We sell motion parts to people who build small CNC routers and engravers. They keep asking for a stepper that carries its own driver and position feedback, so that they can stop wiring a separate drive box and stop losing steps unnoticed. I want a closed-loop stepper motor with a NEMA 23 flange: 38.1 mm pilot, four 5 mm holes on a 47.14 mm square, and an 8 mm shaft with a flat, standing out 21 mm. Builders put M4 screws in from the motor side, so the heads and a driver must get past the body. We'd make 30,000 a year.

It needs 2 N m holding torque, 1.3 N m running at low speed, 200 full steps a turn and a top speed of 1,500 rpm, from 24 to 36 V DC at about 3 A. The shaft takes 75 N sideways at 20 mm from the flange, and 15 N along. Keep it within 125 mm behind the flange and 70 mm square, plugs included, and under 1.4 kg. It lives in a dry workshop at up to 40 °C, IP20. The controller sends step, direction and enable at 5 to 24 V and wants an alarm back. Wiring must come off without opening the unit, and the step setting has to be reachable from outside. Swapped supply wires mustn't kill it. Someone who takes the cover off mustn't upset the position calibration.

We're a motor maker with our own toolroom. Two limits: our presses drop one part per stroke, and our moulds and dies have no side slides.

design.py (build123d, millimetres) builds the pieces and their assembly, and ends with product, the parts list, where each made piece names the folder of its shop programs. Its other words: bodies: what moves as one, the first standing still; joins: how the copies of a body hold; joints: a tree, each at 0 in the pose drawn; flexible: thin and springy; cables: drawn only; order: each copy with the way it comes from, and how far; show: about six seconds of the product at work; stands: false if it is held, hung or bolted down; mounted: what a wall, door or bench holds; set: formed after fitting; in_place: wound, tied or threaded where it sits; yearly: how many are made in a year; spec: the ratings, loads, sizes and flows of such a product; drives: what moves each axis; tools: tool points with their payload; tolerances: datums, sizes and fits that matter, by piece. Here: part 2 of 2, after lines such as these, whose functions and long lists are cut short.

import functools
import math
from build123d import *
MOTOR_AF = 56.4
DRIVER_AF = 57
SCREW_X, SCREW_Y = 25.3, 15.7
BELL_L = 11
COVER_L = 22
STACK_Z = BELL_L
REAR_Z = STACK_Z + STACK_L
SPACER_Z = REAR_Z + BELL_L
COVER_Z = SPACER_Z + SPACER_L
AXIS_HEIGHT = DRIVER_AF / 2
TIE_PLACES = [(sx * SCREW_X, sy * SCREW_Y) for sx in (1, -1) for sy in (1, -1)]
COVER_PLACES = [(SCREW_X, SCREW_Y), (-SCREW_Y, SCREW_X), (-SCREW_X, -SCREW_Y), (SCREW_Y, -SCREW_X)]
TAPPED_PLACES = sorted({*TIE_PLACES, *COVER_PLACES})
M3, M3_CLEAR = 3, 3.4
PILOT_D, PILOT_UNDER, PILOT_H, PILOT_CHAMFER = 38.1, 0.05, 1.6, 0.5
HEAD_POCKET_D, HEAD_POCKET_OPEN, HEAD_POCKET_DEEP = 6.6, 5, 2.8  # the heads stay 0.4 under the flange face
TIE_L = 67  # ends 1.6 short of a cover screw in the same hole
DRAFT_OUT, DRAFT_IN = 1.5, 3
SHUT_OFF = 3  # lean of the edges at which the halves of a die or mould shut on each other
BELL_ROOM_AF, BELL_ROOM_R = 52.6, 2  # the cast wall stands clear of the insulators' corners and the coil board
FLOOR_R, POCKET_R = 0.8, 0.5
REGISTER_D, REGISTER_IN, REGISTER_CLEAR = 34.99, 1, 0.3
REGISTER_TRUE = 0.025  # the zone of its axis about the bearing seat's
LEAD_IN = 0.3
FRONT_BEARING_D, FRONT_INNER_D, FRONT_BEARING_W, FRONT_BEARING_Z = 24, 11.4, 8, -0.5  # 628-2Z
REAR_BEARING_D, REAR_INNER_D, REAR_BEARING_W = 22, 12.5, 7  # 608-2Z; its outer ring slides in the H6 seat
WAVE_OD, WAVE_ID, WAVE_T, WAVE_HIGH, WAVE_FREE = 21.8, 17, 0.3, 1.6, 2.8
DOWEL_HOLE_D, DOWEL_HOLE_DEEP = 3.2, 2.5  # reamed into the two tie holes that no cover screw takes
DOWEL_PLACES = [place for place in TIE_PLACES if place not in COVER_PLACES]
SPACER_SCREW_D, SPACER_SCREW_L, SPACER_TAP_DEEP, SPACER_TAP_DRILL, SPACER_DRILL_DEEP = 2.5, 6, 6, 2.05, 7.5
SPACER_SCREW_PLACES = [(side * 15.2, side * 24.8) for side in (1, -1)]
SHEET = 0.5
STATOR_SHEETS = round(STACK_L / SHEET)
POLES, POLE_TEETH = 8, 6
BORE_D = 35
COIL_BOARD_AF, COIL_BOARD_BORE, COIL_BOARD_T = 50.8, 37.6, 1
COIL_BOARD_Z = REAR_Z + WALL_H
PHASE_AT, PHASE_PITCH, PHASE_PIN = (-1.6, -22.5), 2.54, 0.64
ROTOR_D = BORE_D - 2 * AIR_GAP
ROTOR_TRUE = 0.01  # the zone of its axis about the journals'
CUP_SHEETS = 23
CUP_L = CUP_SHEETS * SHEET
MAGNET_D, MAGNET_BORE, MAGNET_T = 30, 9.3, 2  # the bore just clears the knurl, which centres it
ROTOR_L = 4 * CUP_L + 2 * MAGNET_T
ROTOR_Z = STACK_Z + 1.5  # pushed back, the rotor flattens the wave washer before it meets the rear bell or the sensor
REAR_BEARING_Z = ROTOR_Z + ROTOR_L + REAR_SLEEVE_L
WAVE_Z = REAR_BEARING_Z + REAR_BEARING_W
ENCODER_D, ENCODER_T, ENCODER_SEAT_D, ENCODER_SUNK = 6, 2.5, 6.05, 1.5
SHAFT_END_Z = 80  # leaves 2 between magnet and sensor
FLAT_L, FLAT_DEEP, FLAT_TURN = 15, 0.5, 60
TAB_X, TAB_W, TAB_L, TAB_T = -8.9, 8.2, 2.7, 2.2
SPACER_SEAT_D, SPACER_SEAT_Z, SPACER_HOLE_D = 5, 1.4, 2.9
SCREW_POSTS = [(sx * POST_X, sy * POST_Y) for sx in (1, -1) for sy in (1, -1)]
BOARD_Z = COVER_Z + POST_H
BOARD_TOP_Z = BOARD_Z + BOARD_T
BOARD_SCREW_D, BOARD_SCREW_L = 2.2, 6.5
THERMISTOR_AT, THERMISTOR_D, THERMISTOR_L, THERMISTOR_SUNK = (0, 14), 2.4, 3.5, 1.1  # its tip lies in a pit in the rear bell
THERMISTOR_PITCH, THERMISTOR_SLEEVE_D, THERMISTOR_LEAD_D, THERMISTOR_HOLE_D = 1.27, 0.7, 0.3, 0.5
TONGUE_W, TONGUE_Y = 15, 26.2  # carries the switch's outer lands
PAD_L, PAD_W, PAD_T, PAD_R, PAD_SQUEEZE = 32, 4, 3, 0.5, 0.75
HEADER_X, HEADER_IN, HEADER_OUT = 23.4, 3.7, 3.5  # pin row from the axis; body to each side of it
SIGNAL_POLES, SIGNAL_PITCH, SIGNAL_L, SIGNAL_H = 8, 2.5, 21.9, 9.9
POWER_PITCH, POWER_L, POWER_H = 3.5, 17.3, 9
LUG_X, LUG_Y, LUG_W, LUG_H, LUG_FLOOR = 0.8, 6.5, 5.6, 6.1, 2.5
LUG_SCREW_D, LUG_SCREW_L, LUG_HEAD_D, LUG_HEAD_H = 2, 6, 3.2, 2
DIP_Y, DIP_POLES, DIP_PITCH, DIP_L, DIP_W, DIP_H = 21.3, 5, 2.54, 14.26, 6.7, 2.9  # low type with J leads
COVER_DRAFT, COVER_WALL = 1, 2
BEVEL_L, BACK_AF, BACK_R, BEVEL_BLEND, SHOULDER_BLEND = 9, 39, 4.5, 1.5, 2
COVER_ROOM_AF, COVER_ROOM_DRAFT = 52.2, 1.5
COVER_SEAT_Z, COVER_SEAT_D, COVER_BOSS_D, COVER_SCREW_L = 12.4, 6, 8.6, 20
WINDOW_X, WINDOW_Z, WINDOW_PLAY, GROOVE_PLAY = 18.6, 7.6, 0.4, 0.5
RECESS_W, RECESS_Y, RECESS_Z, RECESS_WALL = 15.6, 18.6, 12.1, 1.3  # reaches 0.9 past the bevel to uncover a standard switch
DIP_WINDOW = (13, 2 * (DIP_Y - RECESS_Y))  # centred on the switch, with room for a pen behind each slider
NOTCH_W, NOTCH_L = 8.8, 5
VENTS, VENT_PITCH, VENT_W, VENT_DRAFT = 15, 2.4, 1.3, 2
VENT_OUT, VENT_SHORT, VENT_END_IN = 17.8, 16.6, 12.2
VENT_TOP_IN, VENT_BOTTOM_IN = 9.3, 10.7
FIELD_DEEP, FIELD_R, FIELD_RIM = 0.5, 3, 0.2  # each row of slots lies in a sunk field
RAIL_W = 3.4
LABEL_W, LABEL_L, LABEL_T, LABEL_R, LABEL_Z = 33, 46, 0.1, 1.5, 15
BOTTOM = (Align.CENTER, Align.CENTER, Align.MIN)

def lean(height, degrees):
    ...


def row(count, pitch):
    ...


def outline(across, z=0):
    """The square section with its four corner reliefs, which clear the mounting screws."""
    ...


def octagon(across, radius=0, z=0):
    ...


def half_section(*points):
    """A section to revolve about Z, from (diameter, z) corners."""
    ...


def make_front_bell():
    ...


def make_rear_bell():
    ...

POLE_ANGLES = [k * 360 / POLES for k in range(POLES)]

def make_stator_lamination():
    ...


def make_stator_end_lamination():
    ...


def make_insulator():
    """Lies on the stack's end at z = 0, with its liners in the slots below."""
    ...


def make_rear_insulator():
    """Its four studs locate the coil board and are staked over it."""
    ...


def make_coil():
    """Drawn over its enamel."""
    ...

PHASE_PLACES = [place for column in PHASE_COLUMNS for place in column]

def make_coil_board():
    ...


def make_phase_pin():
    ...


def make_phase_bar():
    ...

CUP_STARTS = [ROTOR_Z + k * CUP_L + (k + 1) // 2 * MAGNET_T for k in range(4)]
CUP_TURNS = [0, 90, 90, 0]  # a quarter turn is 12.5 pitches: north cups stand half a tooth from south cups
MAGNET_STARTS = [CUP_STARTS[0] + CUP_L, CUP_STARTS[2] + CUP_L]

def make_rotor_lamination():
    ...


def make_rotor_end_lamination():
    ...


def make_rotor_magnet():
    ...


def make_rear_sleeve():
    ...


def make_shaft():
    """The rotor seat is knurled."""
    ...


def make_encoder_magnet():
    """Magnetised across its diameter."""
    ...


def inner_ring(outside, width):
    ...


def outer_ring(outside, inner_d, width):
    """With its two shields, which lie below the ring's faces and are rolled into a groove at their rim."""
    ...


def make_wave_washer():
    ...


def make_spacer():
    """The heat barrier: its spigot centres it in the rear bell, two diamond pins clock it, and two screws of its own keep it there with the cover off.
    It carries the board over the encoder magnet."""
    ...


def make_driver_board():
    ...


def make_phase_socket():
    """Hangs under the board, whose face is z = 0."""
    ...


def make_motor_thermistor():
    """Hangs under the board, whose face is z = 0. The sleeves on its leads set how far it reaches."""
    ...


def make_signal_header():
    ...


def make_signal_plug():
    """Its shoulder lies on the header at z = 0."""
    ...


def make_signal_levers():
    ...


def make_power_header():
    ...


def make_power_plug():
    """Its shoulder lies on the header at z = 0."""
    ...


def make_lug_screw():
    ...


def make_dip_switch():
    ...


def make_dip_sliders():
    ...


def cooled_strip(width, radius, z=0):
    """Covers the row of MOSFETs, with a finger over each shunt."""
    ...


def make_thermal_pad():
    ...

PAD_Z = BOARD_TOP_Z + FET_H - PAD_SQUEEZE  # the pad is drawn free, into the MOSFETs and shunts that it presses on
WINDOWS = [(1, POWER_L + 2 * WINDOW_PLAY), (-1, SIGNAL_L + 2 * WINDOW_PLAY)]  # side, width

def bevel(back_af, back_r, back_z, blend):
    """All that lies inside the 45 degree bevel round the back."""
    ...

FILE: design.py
@functools.cache
def cover_skin():
    with BuildPart() as skin:
        extrude(outline(DRIVER_AF), amount=COVER_L, taper=COVER_DRAFT)
        add(bevel(BACK_AF, BACK_R, COVER_L, BEVEL_BLEND), mode=Mode.INTERSECT)
        sides = skin.faces().filter_by(lambda face: abs(face.normal_at().Z) < 0.1)
        fillet(sides.edges().filter_by(lambda edge: min(v.Z for v in edge.vertices()) > COVER_L / 2), SHOULDER_BLEND)
    return skin.part


@functools.cache
def cover_room():
    """What the core of the die forms."""
    roof_z, rail_z, boss_z = COVER_L - COVER_WALL, PAD_Z + PAD_T - COVER_Z, COVER_SEAT_Z - COVER_WALL
    with BuildPart() as room:
        extrude(octagon(COVER_ROOM_AF, BELL_ROOM_R), amount=WINDOW_Z, taper=COVER_ROOM_DRAFT)
        extrude(room.faces().sort_by(Axis.Z)[-1], amount=roof_z - WINDOW_Z, taper=SHUT_OFF)  # the wall leans more above the sills of the plug windows
        add(bevel(BACK_AF - 1.6, BACK_R - 0.8, roof_z, FLOOR_R), mode=Mode.INTERSECT)
        # backing of the screw seats and of the switch recess, and the rail over the MOSFETs and shunts
        with Locations((0, 0, boss_z)), Locations(*COVER_PLACES):
            Cone(COVER_BOSS_D / 2, COVER_BOSS_D / 2 + lean(COVER_L, 2), COVER_L, align=BOTTOM, mode=Mode.SUBTRACT)
        with BuildSketch(Plane.XY.offset(RECESS_Z - RECESS_WALL)):
            with Locations((0, RECESS_Y - 1.6 + BEVEL_L)):
                RectangleRounded(RECESS_W + 3.2, 2 * BEVEL_L, 1)
        extrude(amount=COVER_L, taper=-COVER_ROOM_DRAFT, mode=Mode.SUBTRACT)
        extrude(cooled_strip(RAIL_W, 1, rail_z), amount=roof_z - rail_z + 1, taper=-2, mode=Mode.SUBTRACT)
        # grooves that let the headers and the board's tongue pass, and the notch for the spacer's tab
        with BuildSketch():
            for side, width in WINDOWS:
                with Locations((side * (HEADER_X + HEADER_OUT + GROOVE_PLAY - 2), 0)):
                    Rectangle(4, width)
        extrude(amount=WINDOW_Z, taper=1)
        with BuildSketch():
            with Locations((0, TONGUE_Y + GROOVE_PLAY - 2)):
                RectangleRounded(TONGUE_W + 2, 4, 0.8)
        extrude(amount=BOARD_TOP_Z - COVER_Z + 1.5, taper=1)
        with BuildSketch():
            with Locations((TAB_X, DRIVER_AF / 2)):
                Rectangle(NOTCH_W, 8)
        extrude(amount=NOTCH_L, taper=SHUT_OFF)
    return room.part


def vent_fields(grown=0, z=0):
    """The two stepped fields on the back that the slots fill."""
    places = row(VENTS, VENT_PITCH)
    half_w, step_x, recess_x = places[-1] + VENT_W / 2, places[-3] + VENT_W / 2, places[-4] - VENT_W / 2
    with BuildSketch(Plane.XY.offset(z)) as fields:
        RectangleRounded(2 * (half_w + grown), 2 * (VENT_OUT + grown), FIELD_R + grown)
        with Locations((0, (VENT_TOP_IN - VENT_BOTTOM_IN) / 2)):
            Rectangle(BACK_AF, VENT_TOP_IN + VENT_BOTTOM_IN - 2 * grown, mode=Mode.SUBTRACT)
        with GridLocations(2 * (step_x + grown) + BEVEL_L, 0, 2, 1):
            Rectangle(BEVEL_L, 2 * (VENT_END_IN - grown), mode=Mode.SUBTRACT)
        with Locations((0, VENT_SHORT + grown + BEVEL_L / 2)):
            Rectangle(2 * (recess_x - grown), BEVEL_L, mode=Mode.SUBTRACT)
    return fields.sketch


def make_cover():
    with BuildPart() as cover:
        add(cover_skin())
        add(cover_room(), mode=Mode.SUBTRACT)
        with BuildSketch(Plane.XY.offset(WINDOW_Z)):
            for side, width in WINDOWS:
                with Locations((side * (WINDOW_X + BEVEL_L), 0)):
                    RectangleRounded(2 * BEVEL_L, width - 0.2, 0.5)
        extrude(amount=COVER_L - WINDOW_Z, taper=-1.5, mode=Mode.SUBTRACT)
        with BuildSketch(Plane.XY.offset(RECESS_Z)):
            with Locations((0, RECESS_Y + BEVEL_L)):
                RectangleRounded(RECESS_W, 2 * BEVEL_L, 0.8)
        extrude(amount=COVER_L - RECESS_Z, taper=-1.5, mode=Mode.SUBTRACT)
        with BuildSketch(Plane.XY.offset(RECESS_Z)):
            with Locations((0, DIP_Y)):
                RectangleRounded(*DIP_WINDOW, 0.5)
        extrude(amount=-RECESS_WALL, taper=DRAFT_IN, mode=Mode.SUBTRACT)
        extrude(vent_fields(FIELD_RIM, COVER_L), amount=-FIELD_DEEP, taper=VENT_DRAFT, mode=Mode.SUBTRACT)
        with BuildSketch(Plane.XY.offset(COVER_L)):
            with GridLocations(VENT_PITCH, 0, VENTS, 1):
                Rectangle(VENT_W, BACK_AF)
            add(vent_fields(), mode=Mode.INTERSECT)
        extrude(amount=-COVER_WALL, taper=VENT_DRAFT, mode=Mode.SUBTRACT)
        with Locations(*COVER_PLACES):
            Cone(M3_CLEAR / 2 + lean(COVER_SEAT_Z, 1), M3_CLEAR / 2, COVER_SEAT_Z, align=BOTTOM, mode=Mode.SUBTRACT)
        for k in range(4):
            with BuildSketch(Plane.XY.offset(COVER_SEAT_Z)):
                with Locations(Rot(0, 0, 90 * k)), Locations((SCREW_X + COVER_SEAT_D / 2, SCREW_Y + COVER_SEAT_D / 2)):
                    RectangleRounded(2 * COVER_SEAT_D, 2 * COVER_SEAT_D, COVER_SEAT_D / 2)
            extrude(amount=COVER_L - COVER_SEAT_Z, taper=-2, mode=Mode.SUBTRACT)
    return cover.part


def make_label():
    with BuildPart() as label:
        with BuildSketch():
            RectangleRounded(LABEL_W, LABEL_L, LABEL_R)
        extrude(amount=LABEL_T)
    return label.part


# ---------------------------------------------------------------- standard screws
def screw_shank(d, length):
    return half_section((0, 0), (0, -length), (0.76 * d, -length), (d, 0.12 * d - length), (d, 0))


def pan_screw(d, length, head_d, head_h):
    with BuildPart() as screw:
        Cylinder(head_d / 2, head_h, align=BOTTOM)
        fillet(screw.edges().sort_by(Axis.Z)[-1], 0.55 * head_h)
        revolve(screw_shank(d, length), Axis.Z)
        with BuildSketch(Plane.XY.offset(head_h)):
            Rectangle(0.55 * head_d, 0.13 * head_d)
            Rectangle(0.13 * head_d, 0.55 * head_d)
        extrude(amount=-0.6 * head_h, mode=Mode.SUBTRACT)
    return screw.part


def make_cover_screw():
    with BuildPart() as screw:
        Cylinder(2.75, M3, align=BOTTOM)
        chamfer(screw.edges().sort_by(Axis.Z)[-1], 0.25)
        revolve(screw_shank(M3, COVER_SCREW_L), Axis.Z)
        with BuildSketch(Plane.XY.offset(M3)):
            RegularPolygon(1.25, 6, major_radius=False)
        extrude(amount=-1.65, mode=Mode.SUBTRACT)
    return screw.part


def make_spacer_screw():
    head_d, head_h = 4.7, 1.4
    with BuildPart() as screw:
        Cylinder(head_d / 2, head_h, align=BOTTOM)
        fillet(screw.edges().sort_by(Axis.Z)[-1], 1)
        revolve(screw_shank(SPACER_SCREW_D, SPACER_SCREW_L), Axis.Z)
        with BuildSketch(Plane.XY.offset(head_h)):
            RegularPolygon(0.75, 6, major_radius=False)
        extrude(amount=-0.9, mode=Mode.SUBTRACT)
    return screw.part


# ---------------------------------------------------------------- assembly
MOTOR = Plane((0, 0, AXIS_HEIGHT), x_dir=(-1, 0, 0), z_dir=(0, 1, 0)).location


def at(z, place=(0, 0), turn=0, flip=False):
    return MOTOR * Pos(*place, z) * Rot(0, 0, turn) * Rot(180 * flip, 0, 0)


if __name__ == "__main__":
    stator_sheet, rotor_sheet, rotor_end_sheet = make_stator_lamination(), make_rotor_lamination(), make_rotor_end_lamination()
    tie_screw, board_screw, cover_screw, lug_screw = pan_screw(M3, TIE_L, 5.6, 2.4), pan_screw(BOARD_SCREW_D, BOARD_SCREW_L, 4.2, 1.8), make_cover_screw(), make_lug_screw()
    coil, magnet, phase_pin, spacer_screw = make_coil(), make_rotor_magnet(), make_phase_pin(), make_spacer_screw()
    assembly = Compound(children=[
        at(0) * make_front_bell(),  # Front bell-1
        at(REAR_Z) * make_rear_bell(),  # Rear bell-1
        *[at(STACK_Z + k * SHEET) * stator_sheet for k in range(STATOR_SHEETS - 1)],  # Stator lamination
        at(REAR_Z - SHEET) * make_stator_end_lamination(),  # Stator end lamination-1
        at(STACK_Z, flip=True) * make_insulator(),  # Insulator-1
        at(REAR_Z) * make_rear_insulator(),  # Rear insulator-1
        *[at(STACK_Z, turn=a) * coil for a in POLE_ANGLES],  # Coil
        at(COIL_BOARD_Z) * make_coil_board(),  # Coil board-1
        at(COIL_BOARD_Z + COIL_BOARD_T, PHASE_AT) * make_phase_bar(),  # Phase header-1
        *[at(COIL_BOARD_Z + COIL_BOARD_T, place) * phase_pin for place in PHASE_PLACES],  # Phase pin
        at(0, turn=FLAT_TURN) * make_shaft(),  # Shaft-1
        *[at(z + k * SHEET, turn=a) * rotor_sheet for z, a in zip(CUP_STARTS, CUP_TURNS) for k in range(CUP_SHEETS - 1)],  # Rotor lamination
        *[at(z + CUP_L - SHEET, turn=a) * rotor_end_sheet for z, a in zip(CUP_STARTS, CUP_TURNS)],  # Rotor end lamination
        *[at(z) * magnet for z in MAGNET_STARTS],  # Rotor magnet
        at(ROTOR_Z + ROTOR_L) * make_rear_sleeve(),  # Rear sleeve-1
        at(FRONT_BEARING_Z) * inner_ring(FRONT_INNER_D, FRONT_BEARING_W),  # Front bearing inner ring-1
        at(FRONT_BEARING_Z) * outer_ring(FRONT_BEARING_D, FRONT_INNER_D, FRONT_BEARING_W),  # Front bearing outer ring-1
        at(REAR_BEARING_Z) * inner_ring(REAR_INNER_D, REAR_BEARING_W),  # Rear bearing inner ring-1
        at(REAR_BEARING_Z) * outer_ring(REAR_BEARING_D, REAR_INNER_D, REAR_BEARING_W),  # Rear bearing outer ring-1
        at(WAVE_Z) * make_wave_washer(),  # Wave washer-1
        *[at(HEAD_POCKET_DEEP, place, flip=True) * tie_screw for place in TIE_PLACES],  # Tie screw
        at(SHAFT_END_Z - ENCODER_SUNK) * make_encoder_magnet(),  # Encoder magnet-1
        at(SPACER_Z) * make_spacer(),  # Spacer-1
        *[at(SPACER_Z + SPACER_SEAT_Z, place) * spacer_screw for place in SPACER_SCREW_PLACES],  # Spacer screw
        at(BOARD_Z) * make_driver_board(),  # Driver board-1
        at(BOARD_Z, PHASE_AT) * make_phase_socket(),  # Phase socket-1
        at(BOARD_Z, THERMISTOR_AT) * make_motor_thermistor(),  # Motor thermistor-1
        at(BOARD_TOP_Z, (0, DIP_Y)) * make_dip_switch(),  # DIP switch-1
        at(BOARD_TOP_Z, (0, DIP_Y)) * make_dip_sliders(),  # DIP sliders-1
        at(BOARD_TOP_Z, (HEADER_X, 0)) * make_power_header(),  # Power header-1
        at(BOARD_TOP_Z, (-HEADER_X, 0), 180) * make_signal_header(),  # Signal header-1
        *[at(BOARD_TOP_Z, place) * board_screw for place in SCREW_POSTS],  # Board screw
        at(PAD_Z) * make_thermal_pad(),  # Thermal pad-1
        at(COVER_Z) * make_cover(),  # Cover-1
        *[at(COVER_Z + COVER_SEAT_Z, place) * cover_screw for place in COVER_PLACES],  # Cover screw
        at(BOARD_TOP_Z + POWER_H, (HEADER_X, 0)) * make_power_plug(),  # Power plug-1
        *[at(BOARD_TOP_Z + POWER_H + LUG_FLOOR, (HEADER_X + LUG_X, y)) * lug_screw for y in (LUG_Y, -LUG_Y)],  # Plug screw
        at(BOARD_TOP_Z + SIGNAL_H, (-HEADER_X, 0), 180) * make_signal_plug(),  # Signal plug-1
        at(BOARD_TOP_Z + SIGNAL_H, (-HEADER_X, 0), 180) * make_signal_levers(),  # Signal levers-1
        Pos(0, LABEL_Z + LABEL_L / 2, AXIS_HEIGHT + MOTOR_AF / 2) * make_label(),  # Label-1
    ])


def copies(piece, last, first=1):
    return [f"{piece}-{k}" for k in range(first, last + 1)]


def from_rear(travel, *names):
    return {"put": list(names), "from": [0, 1, 0], "travel": travel}


def from_front(travel, *names):
    return {"put": list(names), "from": [0, -1, 0], "travel": travel}


STATOR = [*copies("Stator lamination", STATOR_SHEETS - 1), "Stator end lamination-1"]
CUPS = [[*copies("Rotor lamination", (k + 1) * (CUP_SHEETS - 1), k * (CUP_SHEETS - 1) + 1), f"Rotor end lamination-{k + 1}"] for k in range(4)]
ROTOR = [*CUPS[0], "Rotor magnet-1", *CUPS[1], *CUPS[2], "Rotor magnet-2", *CUPS[3]]
COILS, PHASE_PINS = copies("Coil", POLES), copies("Phase pin", len(PHASE_PLACES))
FRONT_BEARING, REAR_BEARING = "ball bearing 628-2Z/C3, 8 x 24 x 8", "ball bearing 608-2Z/C3, 8 x 22 x 7"
PHASE_HEADER = "board-to-board pin strip 2x4, 2.54 mm, long pins, 3 A a pin"
SIGNAL_PLUG = "pluggable terminal plug, 8 poles, 2.5 mm, spring levers, 4 A"
DIP = "DIP switch, 5 poles, 2.54 mm, surface mount, J leads"
STATOR_BORE = {"features": [{"at": [0, 0, SHEET / 2], "d": BORE_D, "size": "H6"}]}
ROTOR_RIM = {"features": [{"at": [0, 0, SHEET / 2], "d": ROTOR_D, "size": "h6", "position": ROTOR_TRUE}]}


def bell_fits(register_z, seat_d, seat_z):
    return [{"at": [seat_d / 2, 0, seat_z], "size": "H6"}, {"at": [REGISTER_D / 2, 0, register_z], "size": "js6", "position": REGISTER_TRUE}]


product = {
    "name": "Integrated closed-loop stepper motor, NEMA 23, 2 N m",
    "yearly": 30000,
    "pieces": {
        "Front bell": {"folder": "front_bell", "material": "aluminium A380", "finish": "black paint"},  # its turned faces are masked and stay bright
        "Rear bell": {"folder": "rear_bell", "material": "aluminium A380", "finish": "black paint",
                      "threads": [{"male": False, "d": M3, "pitch": 0.5, "from": [x, y, 0], "to": [x, y, BELL_L - DOWEL_HOLE_DEEP * ((x, y) in DOWEL_PLACES)]} for x, y in TAPPED_PLACES]
                      + [{"male": False, "d": SPACER_SCREW_D, "pitch": 0.45, "from": [x, y, BELL_L], "to": [x, y, BELL_L - SPACER_TAP_DEEP]} for x, y in SPACER_SCREW_PLACES]},
        "Stator lamination": {"folder": "stator_lamination", "material": "electrical steel M400-50A", "finish": "black paint", "inside": "steel"},  # only the outside of the stack is painted
        "Stator end lamination": {"folder": "stator_end_lamination", "material": "electrical steel M400-50A", "finish": "black paint", "inside": "steel"},
        "Insulator": {"folder": "insulator", "material": "PA6", "finish": "white plastic"},
        "Rear insulator": {"folder": "rear_insulator", "material": "PA6", "finish": "white plastic", "set": True},
        "Coil": {"folder": "coil", "material": "copper", "finish": "copper", "flexible": True},
        "Coil board": {"folder": "coil_board", "material": "FR4", "finish": "green plastic"},
        "Phase header": {"bought": PHASE_HEADER, "material": "pbt, glass-filled", "finish": "black plastic", "grams": 0.2},
        "Phase pin": {"bought": PHASE_HEADER, "material": "brass, gold flash", "finish": "gold", "grams": 0.05},
        "Shaft": {"folder": "shaft", "material": "stainless steel 303", "finish": "stainless steel"},
        "Rotor lamination": {"folder": "rotor_lamination", "material": "electrical steel M400-50A", "finish": "steel"},
        "Rotor end lamination": {"folder": "rotor_end_lamination", "material": "electrical steel M400-50A", "finish": "steel"},
        "Rotor magnet": {"bought": f"ring magnet {MAGNET_D} x {MAGNET_BORE} x {MAGNET_T}, neodymium N35SH, oriented along its axis, supplied unmagnetised",
                         "material": "neodymium", "finish": "nickel", "grams": 9.6},
        "Rear sleeve": {"folder": "rear_sleeve", "material": "brass C360", "finish": "brass"},
        "Front bearing inner ring": {"bought": FRONT_BEARING, "material": "bearing steel", "finish": "blackened steel", "grams": 4},
        "Front bearing outer ring": {"bought": FRONT_BEARING, "material": "bearing steel", "finish": "bright steel", "grams": 13},
        "Rear bearing inner ring": {"bought": REAR_BEARING, "material": "bearing steel", "finish": "bright steel", "grams": 3},
        "Rear bearing outer ring": {"bought": REAR_BEARING, "material": "bearing steel", "finish": "bright steel", "grams": 9},
        "Wave washer": {"bought": f"wave spring washer for bearing 608, {WAVE_OD} x {WAVE_ID} x {WAVE_T}, free height {WAVE_FREE}, 60 N at {WAVE_HIGH}",
                        "material": "spring steel", "finish": "bright steel", "grams": 0.35, "flexible": True},
        "Tie screw": {"bought": f"motor tie screw M3x{TIE_L}, pan head, cross recess, locking patch", "material": "steel", "finish": "zinc steel", "grams": 3.6,
                      "threads": [{"male": True, "d": M3, "pitch": 0.5, "from": [0, 0, 0], "to": [0, 0, -TIE_L]}]},
        "Encoder magnet": {"bought": f"disc magnet {ENCODER_D} x {ENCODER_T}, magnetised across its diameter, neodymium N35SH", "material": "neodymium", "finish": "nickel", "grams": 0.53},
        "Spacer": {"folder": "spacer", "material": "PA6-GF30", "finish": "#e0401c plastic"},
        "Spacer screw": {"bought": f"ISO7380 M{SPACER_SCREW_D}x{SPACER_SCREW_L}"},  # set with thread locker
        "Driver board": {"folder": "driver_board", "material": "FR4", "finish": "green plastic"},
        "Phase socket": {"bought": "board-to-board socket strip 2x4, 2.54 mm, 3 A a contact", "material": "pbt, glass-filled", "finish": "black plastic", "grams": 0.5},
        "Motor thermistor": {"bought": f"NTC thermistor, 10 kilohm, in a {THERMISTOR_D} mm cap, sleeved nickel leads {THERMISTOR_LEAD_D} mm", "material": "pps", "finish": "black plastic", "grams": 0.05},
        "DIP switch": {"bought": DIP, "material": "pps", "finish": "black plastic", "grams": 0.4},
        "DIP sliders": {"bought": DIP, "material": "pa66", "finish": "white plastic", "grams": 0.02},
        "Power header": {"bought": "pluggable terminal header, 2 poles, 3.5 mm, upright, threaded flanges, 8 A", "material": "pa66", "finish": "#4fae78 plastic", "grams": 1.6,
                         "threads": [{"male": False, "d": LUG_SCREW_D, "pitch": 0.4, "from": [LUG_X, y, POWER_H], "to": [LUG_X, y, POWER_H - 5]} for y in (LUG_Y, -LUG_Y)]},
        "Signal header": {"bought": "pluggable terminal header, 8 poles, 2.5 mm, upright, 4 A", "material": "pa66", "finish": "#4fae78 plastic", "grams": 1.7},
        "Board screw": {"bought": f"TAPPING {BOARD_SCREW_D}x{BOARD_SCREW_L}"},
        "Thermal pad": {"folder": "thermal_pad", "material": "silicone", "finish": "light grey rubber"},  # a soft gap filler, 3 W/m K
        "Cover": {"folder": "cover", "material": "aluminium A380", "finish": "black paint"},
        "Cover screw": {"bought": f"ISO4762 M3x{COVER_SCREW_L}", "finish": "blackened steel"},  # set with thread locker
        "Power plug": {"bought": "pluggable terminal plug, 2 poles, 3.5 mm, screw clamps, screw flanges, 8 A", "material": "pa66", "finish": "#4fae78 plastic", "grams": 2},
        "Plug screw": {"bought": "slotted flange screw M2x6 for pluggable terminals", "material": "steel", "finish": "zinc steel", "grams": 0.25,
                       "threads": [{"male": True, "d": LUG_SCREW_D, "pitch": 0.4, "from": [0, 0, 0], "to": [0, 0, -LUG_SCREW_L]}]},
        "Signal plug": {"bought": SIGNAL_PLUG, "material": "pa66", "finish": "#4fae78 plastic", "grams": 4.5},
        "Signal levers": {"bought": SIGNAL_PLUG, "material": "pa66", "finish": "#e8793c plastic", "grams": 0.3},
        "Label": {"folder": "label", "material": "PET", "finish": "#dfe3ea plastic"},
    },
    "bodies": {
        "stator": ["Front bell-1"],
        "rotor": ["Shaft-1", *ROTOR, "Rear sleeve-1", "Front bearing inner ring-1", "Rear bearing inner ring-1", "Encoder magnet-1"],
    },
    "joins": [
        *[[a, b, "crimp"] for pack in (STATOR, *CUPS) for a, b in zip(pack, pack[1:])],  # interlocked: the die clinches each sheet's pegs into the next
        *[[sheet, "Shaft-1", "press"] for cup in CUPS for sheet in cup],
        ["Rotor magnet-1", CUPS[0][-1], "glue"],
        ["Rotor magnet-2", CUPS[2][-1], "glue"],
        ["Front bearing inner ring-1", "Shaft-1", "press"],
        ["Rear bearing inner ring-1", "Shaft-1", "press"],
        ["Encoder magnet-1", "Shaft-1", "glue"],
        ["Rear insulator-1", "Coil board-1", "stake"],
        *[[part, "Coil board-1", "solder"] for part in COILS + PHASE_PINS],
        *[[part, "Driver board-1", "solder"] for part in ("Phase socket-1", "Motor thermistor-1", "DIP switch-1", "Power header-1", "Signal header-1")],
        ["Signal plug-1", "Signal header-1", "press"],  # plugged: its contact springs grip the pins, and it pulls off by hand
        ["Thermal pad-1", "Cover-1", "glue"],  # self-adhesive
        ["Label-1", STATOR[STATOR_SHEETS // 2], "glue"],  # self-adhesive, across most of the stack
    ],
    # Bore, registers, seats and rotor keep the air gap open against the magnets' pull. The bore is gauged on the honed stack, the rotor on its journals.
    "tolerances": {
        "Front bell": {"features": [*bell_fits(BELL_L + LEAD_IN, FRONT_BEARING_D, FRONT_BEARING_Z + FRONT_BEARING_W / 2),
                                    {"at": [PILOT_D / 2, 0, -PILOT_CHAMFER], "size": [-PILOT_UNDER, 0]}]},
        "Rear bell": {"features": bell_fits(-LEAD_IN, REAR_BEARING_D, REAR_BEARING_Z + REAR_BEARING_W / 2 - REAR_Z)},
        "Stator lamination": STATOR_BORE,
        "Stator end lamination": STATOR_BORE,
        "Rotor lamination": ROTOR_RIM,
        "Rotor end lamination": ROTOR_RIM,
    },
    "joints": [{"name": "shaft", "type": "hinge", "on": "stator", "moves": "rotor", "at": [0, 0, AXIS_HEIGHT], "axis": [0, -1, 0]}],
    # Peak is the holding torque. At 24 V the data sheet gives the rated torque to 200 rpm only, and a third of it is left at top speed.
    "drives": [{"joint": "shaft", "by": [STATOR[STATOR_SHEETS // 3], CUPS[1][0]], "rated": 1.3, "peak": 2.0, "speed": 9000, "brake": False}],
    "tools": [{"on": "Shaft-1", "at": [0, -20, AXIS_HEIGHT], "payload_kg": 7.5}],  # the shaft's rated side load of 75 N, given as a weight
    # Rails: 24 to 36 V, 3 A, from the machine's supply through the power plug, a 5 A time-lag fuse and a MOSFET that blocks swapped wires;
    # 11 V, 0.1 A, from a step-down converter for the gates; 3.3 V, 30 mA, from a linear regulator for the logic.
    # Motor: a TMC2160 and eight 60 V MOSFETs give each phase 4.2 A rms, 5.9 A peak, through the phase socket, the pin strip and the coil board.
    # 440 uF of polymer and ceramic capacitors take the chopper's ripple; a thermistor by the shunts turns the current down on a hot board.
    # A second thermistor, bedded in paste in the rear bell's pit, turns the current down to hold the bell at 60 degrees C.
    # Braking: over 39 V the bridges short the windings, which turn the energy into heat; a surge diode holds the rail under 50 V until then.
    # Encoder: an MT6816 on the board's underside, on 3.3 V, reads the magnet in the shaft's end; an STM32G031 closes the loop.
    # Pulse, direction, enable and alarm pass the signal plug and optocouplers; a diode in each input blocks swapped wires, and the alarm switches 20 mA.
    # The machine's stop button cuts the supply. No brake, no fan.
    # The unit has no cable of its own: the machine's wires end in the two plugs.
    "cables": [],
    # The sheets leave the die as interlocked packs; the stator is honed and the rotor ground as wholes, and the coils are varnished
    # The press takes each cup on two pins and indexes a quarter turn against the shaft's flat between north and south cups.
    # The rotor is ground, cleaned and put in unmagnetised, on a guide through the rear bell. Two opposed coils magnetise it in the closed motor,
    # north faces toward the middle, before the encoder magnet goes on.
    "order": [
        {"group": "coil board", "steps": [{"put": ["Coil board-1"]}, from_rear(10, "Phase header-1", *PHASE_PINS)]},
        {"group": "wound stator", "steps": [
            {"put": STATOR[:1]},
            *[from_rear(2, sheet) for sheet in STATOR[1:]],
            from_front(30, "Insulator-1"),
            from_rear(30, "Rear insulator-1"),
            {"put": COILS, "in_place": "wound"},
            from_rear(10, "@coil board")]},  # the wire ends lie aside until the board is staked, and are then drawn into its slots and soldered
        {"group": "rotor", "steps": [
            {"put": ["Shaft-1"]},
            *[from_rear(75, part) for part in ROTOR],
            from_rear(25, "Rear sleeve-1"),
            from_front(35, "Front bearing inner ring-1", "Front bearing outer ring-1"),
            from_rear(20, "Rear bearing inner ring-1", "Rear bearing outer ring-1")]},
        {"group": "driver", "steps": [
            {"put": ["Driver board-1"]},
            from_rear(5, "DIP switch-1", "DIP sliders-1"),
            from_rear(8, "Power header-1", "Signal header-1"),
            from_front(8, "Phase socket-1", "Motor thermistor-1")]},
        {"group": "cover", "steps": [{"put": ["Cover-1"]}, from_front(15, "Thermal pad-1")]},
        {"put": ["Rear bell-1"]},
        from_front(15, "Wave washer-1"),
        from_front(25, "@wound stator"),
        from_front(85, "@rotor"),
        from_front(40, "Front bell-1"),
        from_front(75, *copies("Tie screw", 4)),
        from_rear(8, "Encoder magnet-1"),
        from_rear(12, "Spacer-1"),
        from_rear(12, *copies("Spacer screw", len(SPACER_SCREW_PLACES))),
        from_rear(15, "@driver"),
        from_rear(12, *copies("Board screw", len(SCREW_POSTS))),
        from_rear(25, "@cover"),
        from_rear(35, *copies("Cover screw", 4)),
        from_rear(15, "Power plug-1"),
        from_rear(15, *copies("Plug screw", 2)),
        from_rear(15, "Signal plug-1", "Signal levers-1"),
        {"put": ["Label-1"], "from": [0, 0, 1], "travel": 5},
    ],
    "show": [
        {"move": {"shaft": 90}, "seconds": 0.7},
        {"move": {"shaft": 180}, "seconds": 0.7},
        {"move": {"shaft": 1080}, "seconds": 2.3, "steady": True},
        {"move": {"shaft": 0}, "seconds": 2.3},
    ],
    "stands": False,
    "mounted": ["Front bell-1"],
    "spec": {
        "grams": 1200,
        "size": [None, 130.5, 57],
        "volts": 24, "watts": 72, "ip": 20,
        "mates": [["Front bell-1", "NEMA 23"]],
        "loads": [{"on": "Shaft-1", "newtons": 75, "way": [0, 0, -1], "at": [0, -20, AXIS_HEIGHT]}, {"joint": "shaft", "newton_metres": 2}],
    },
}
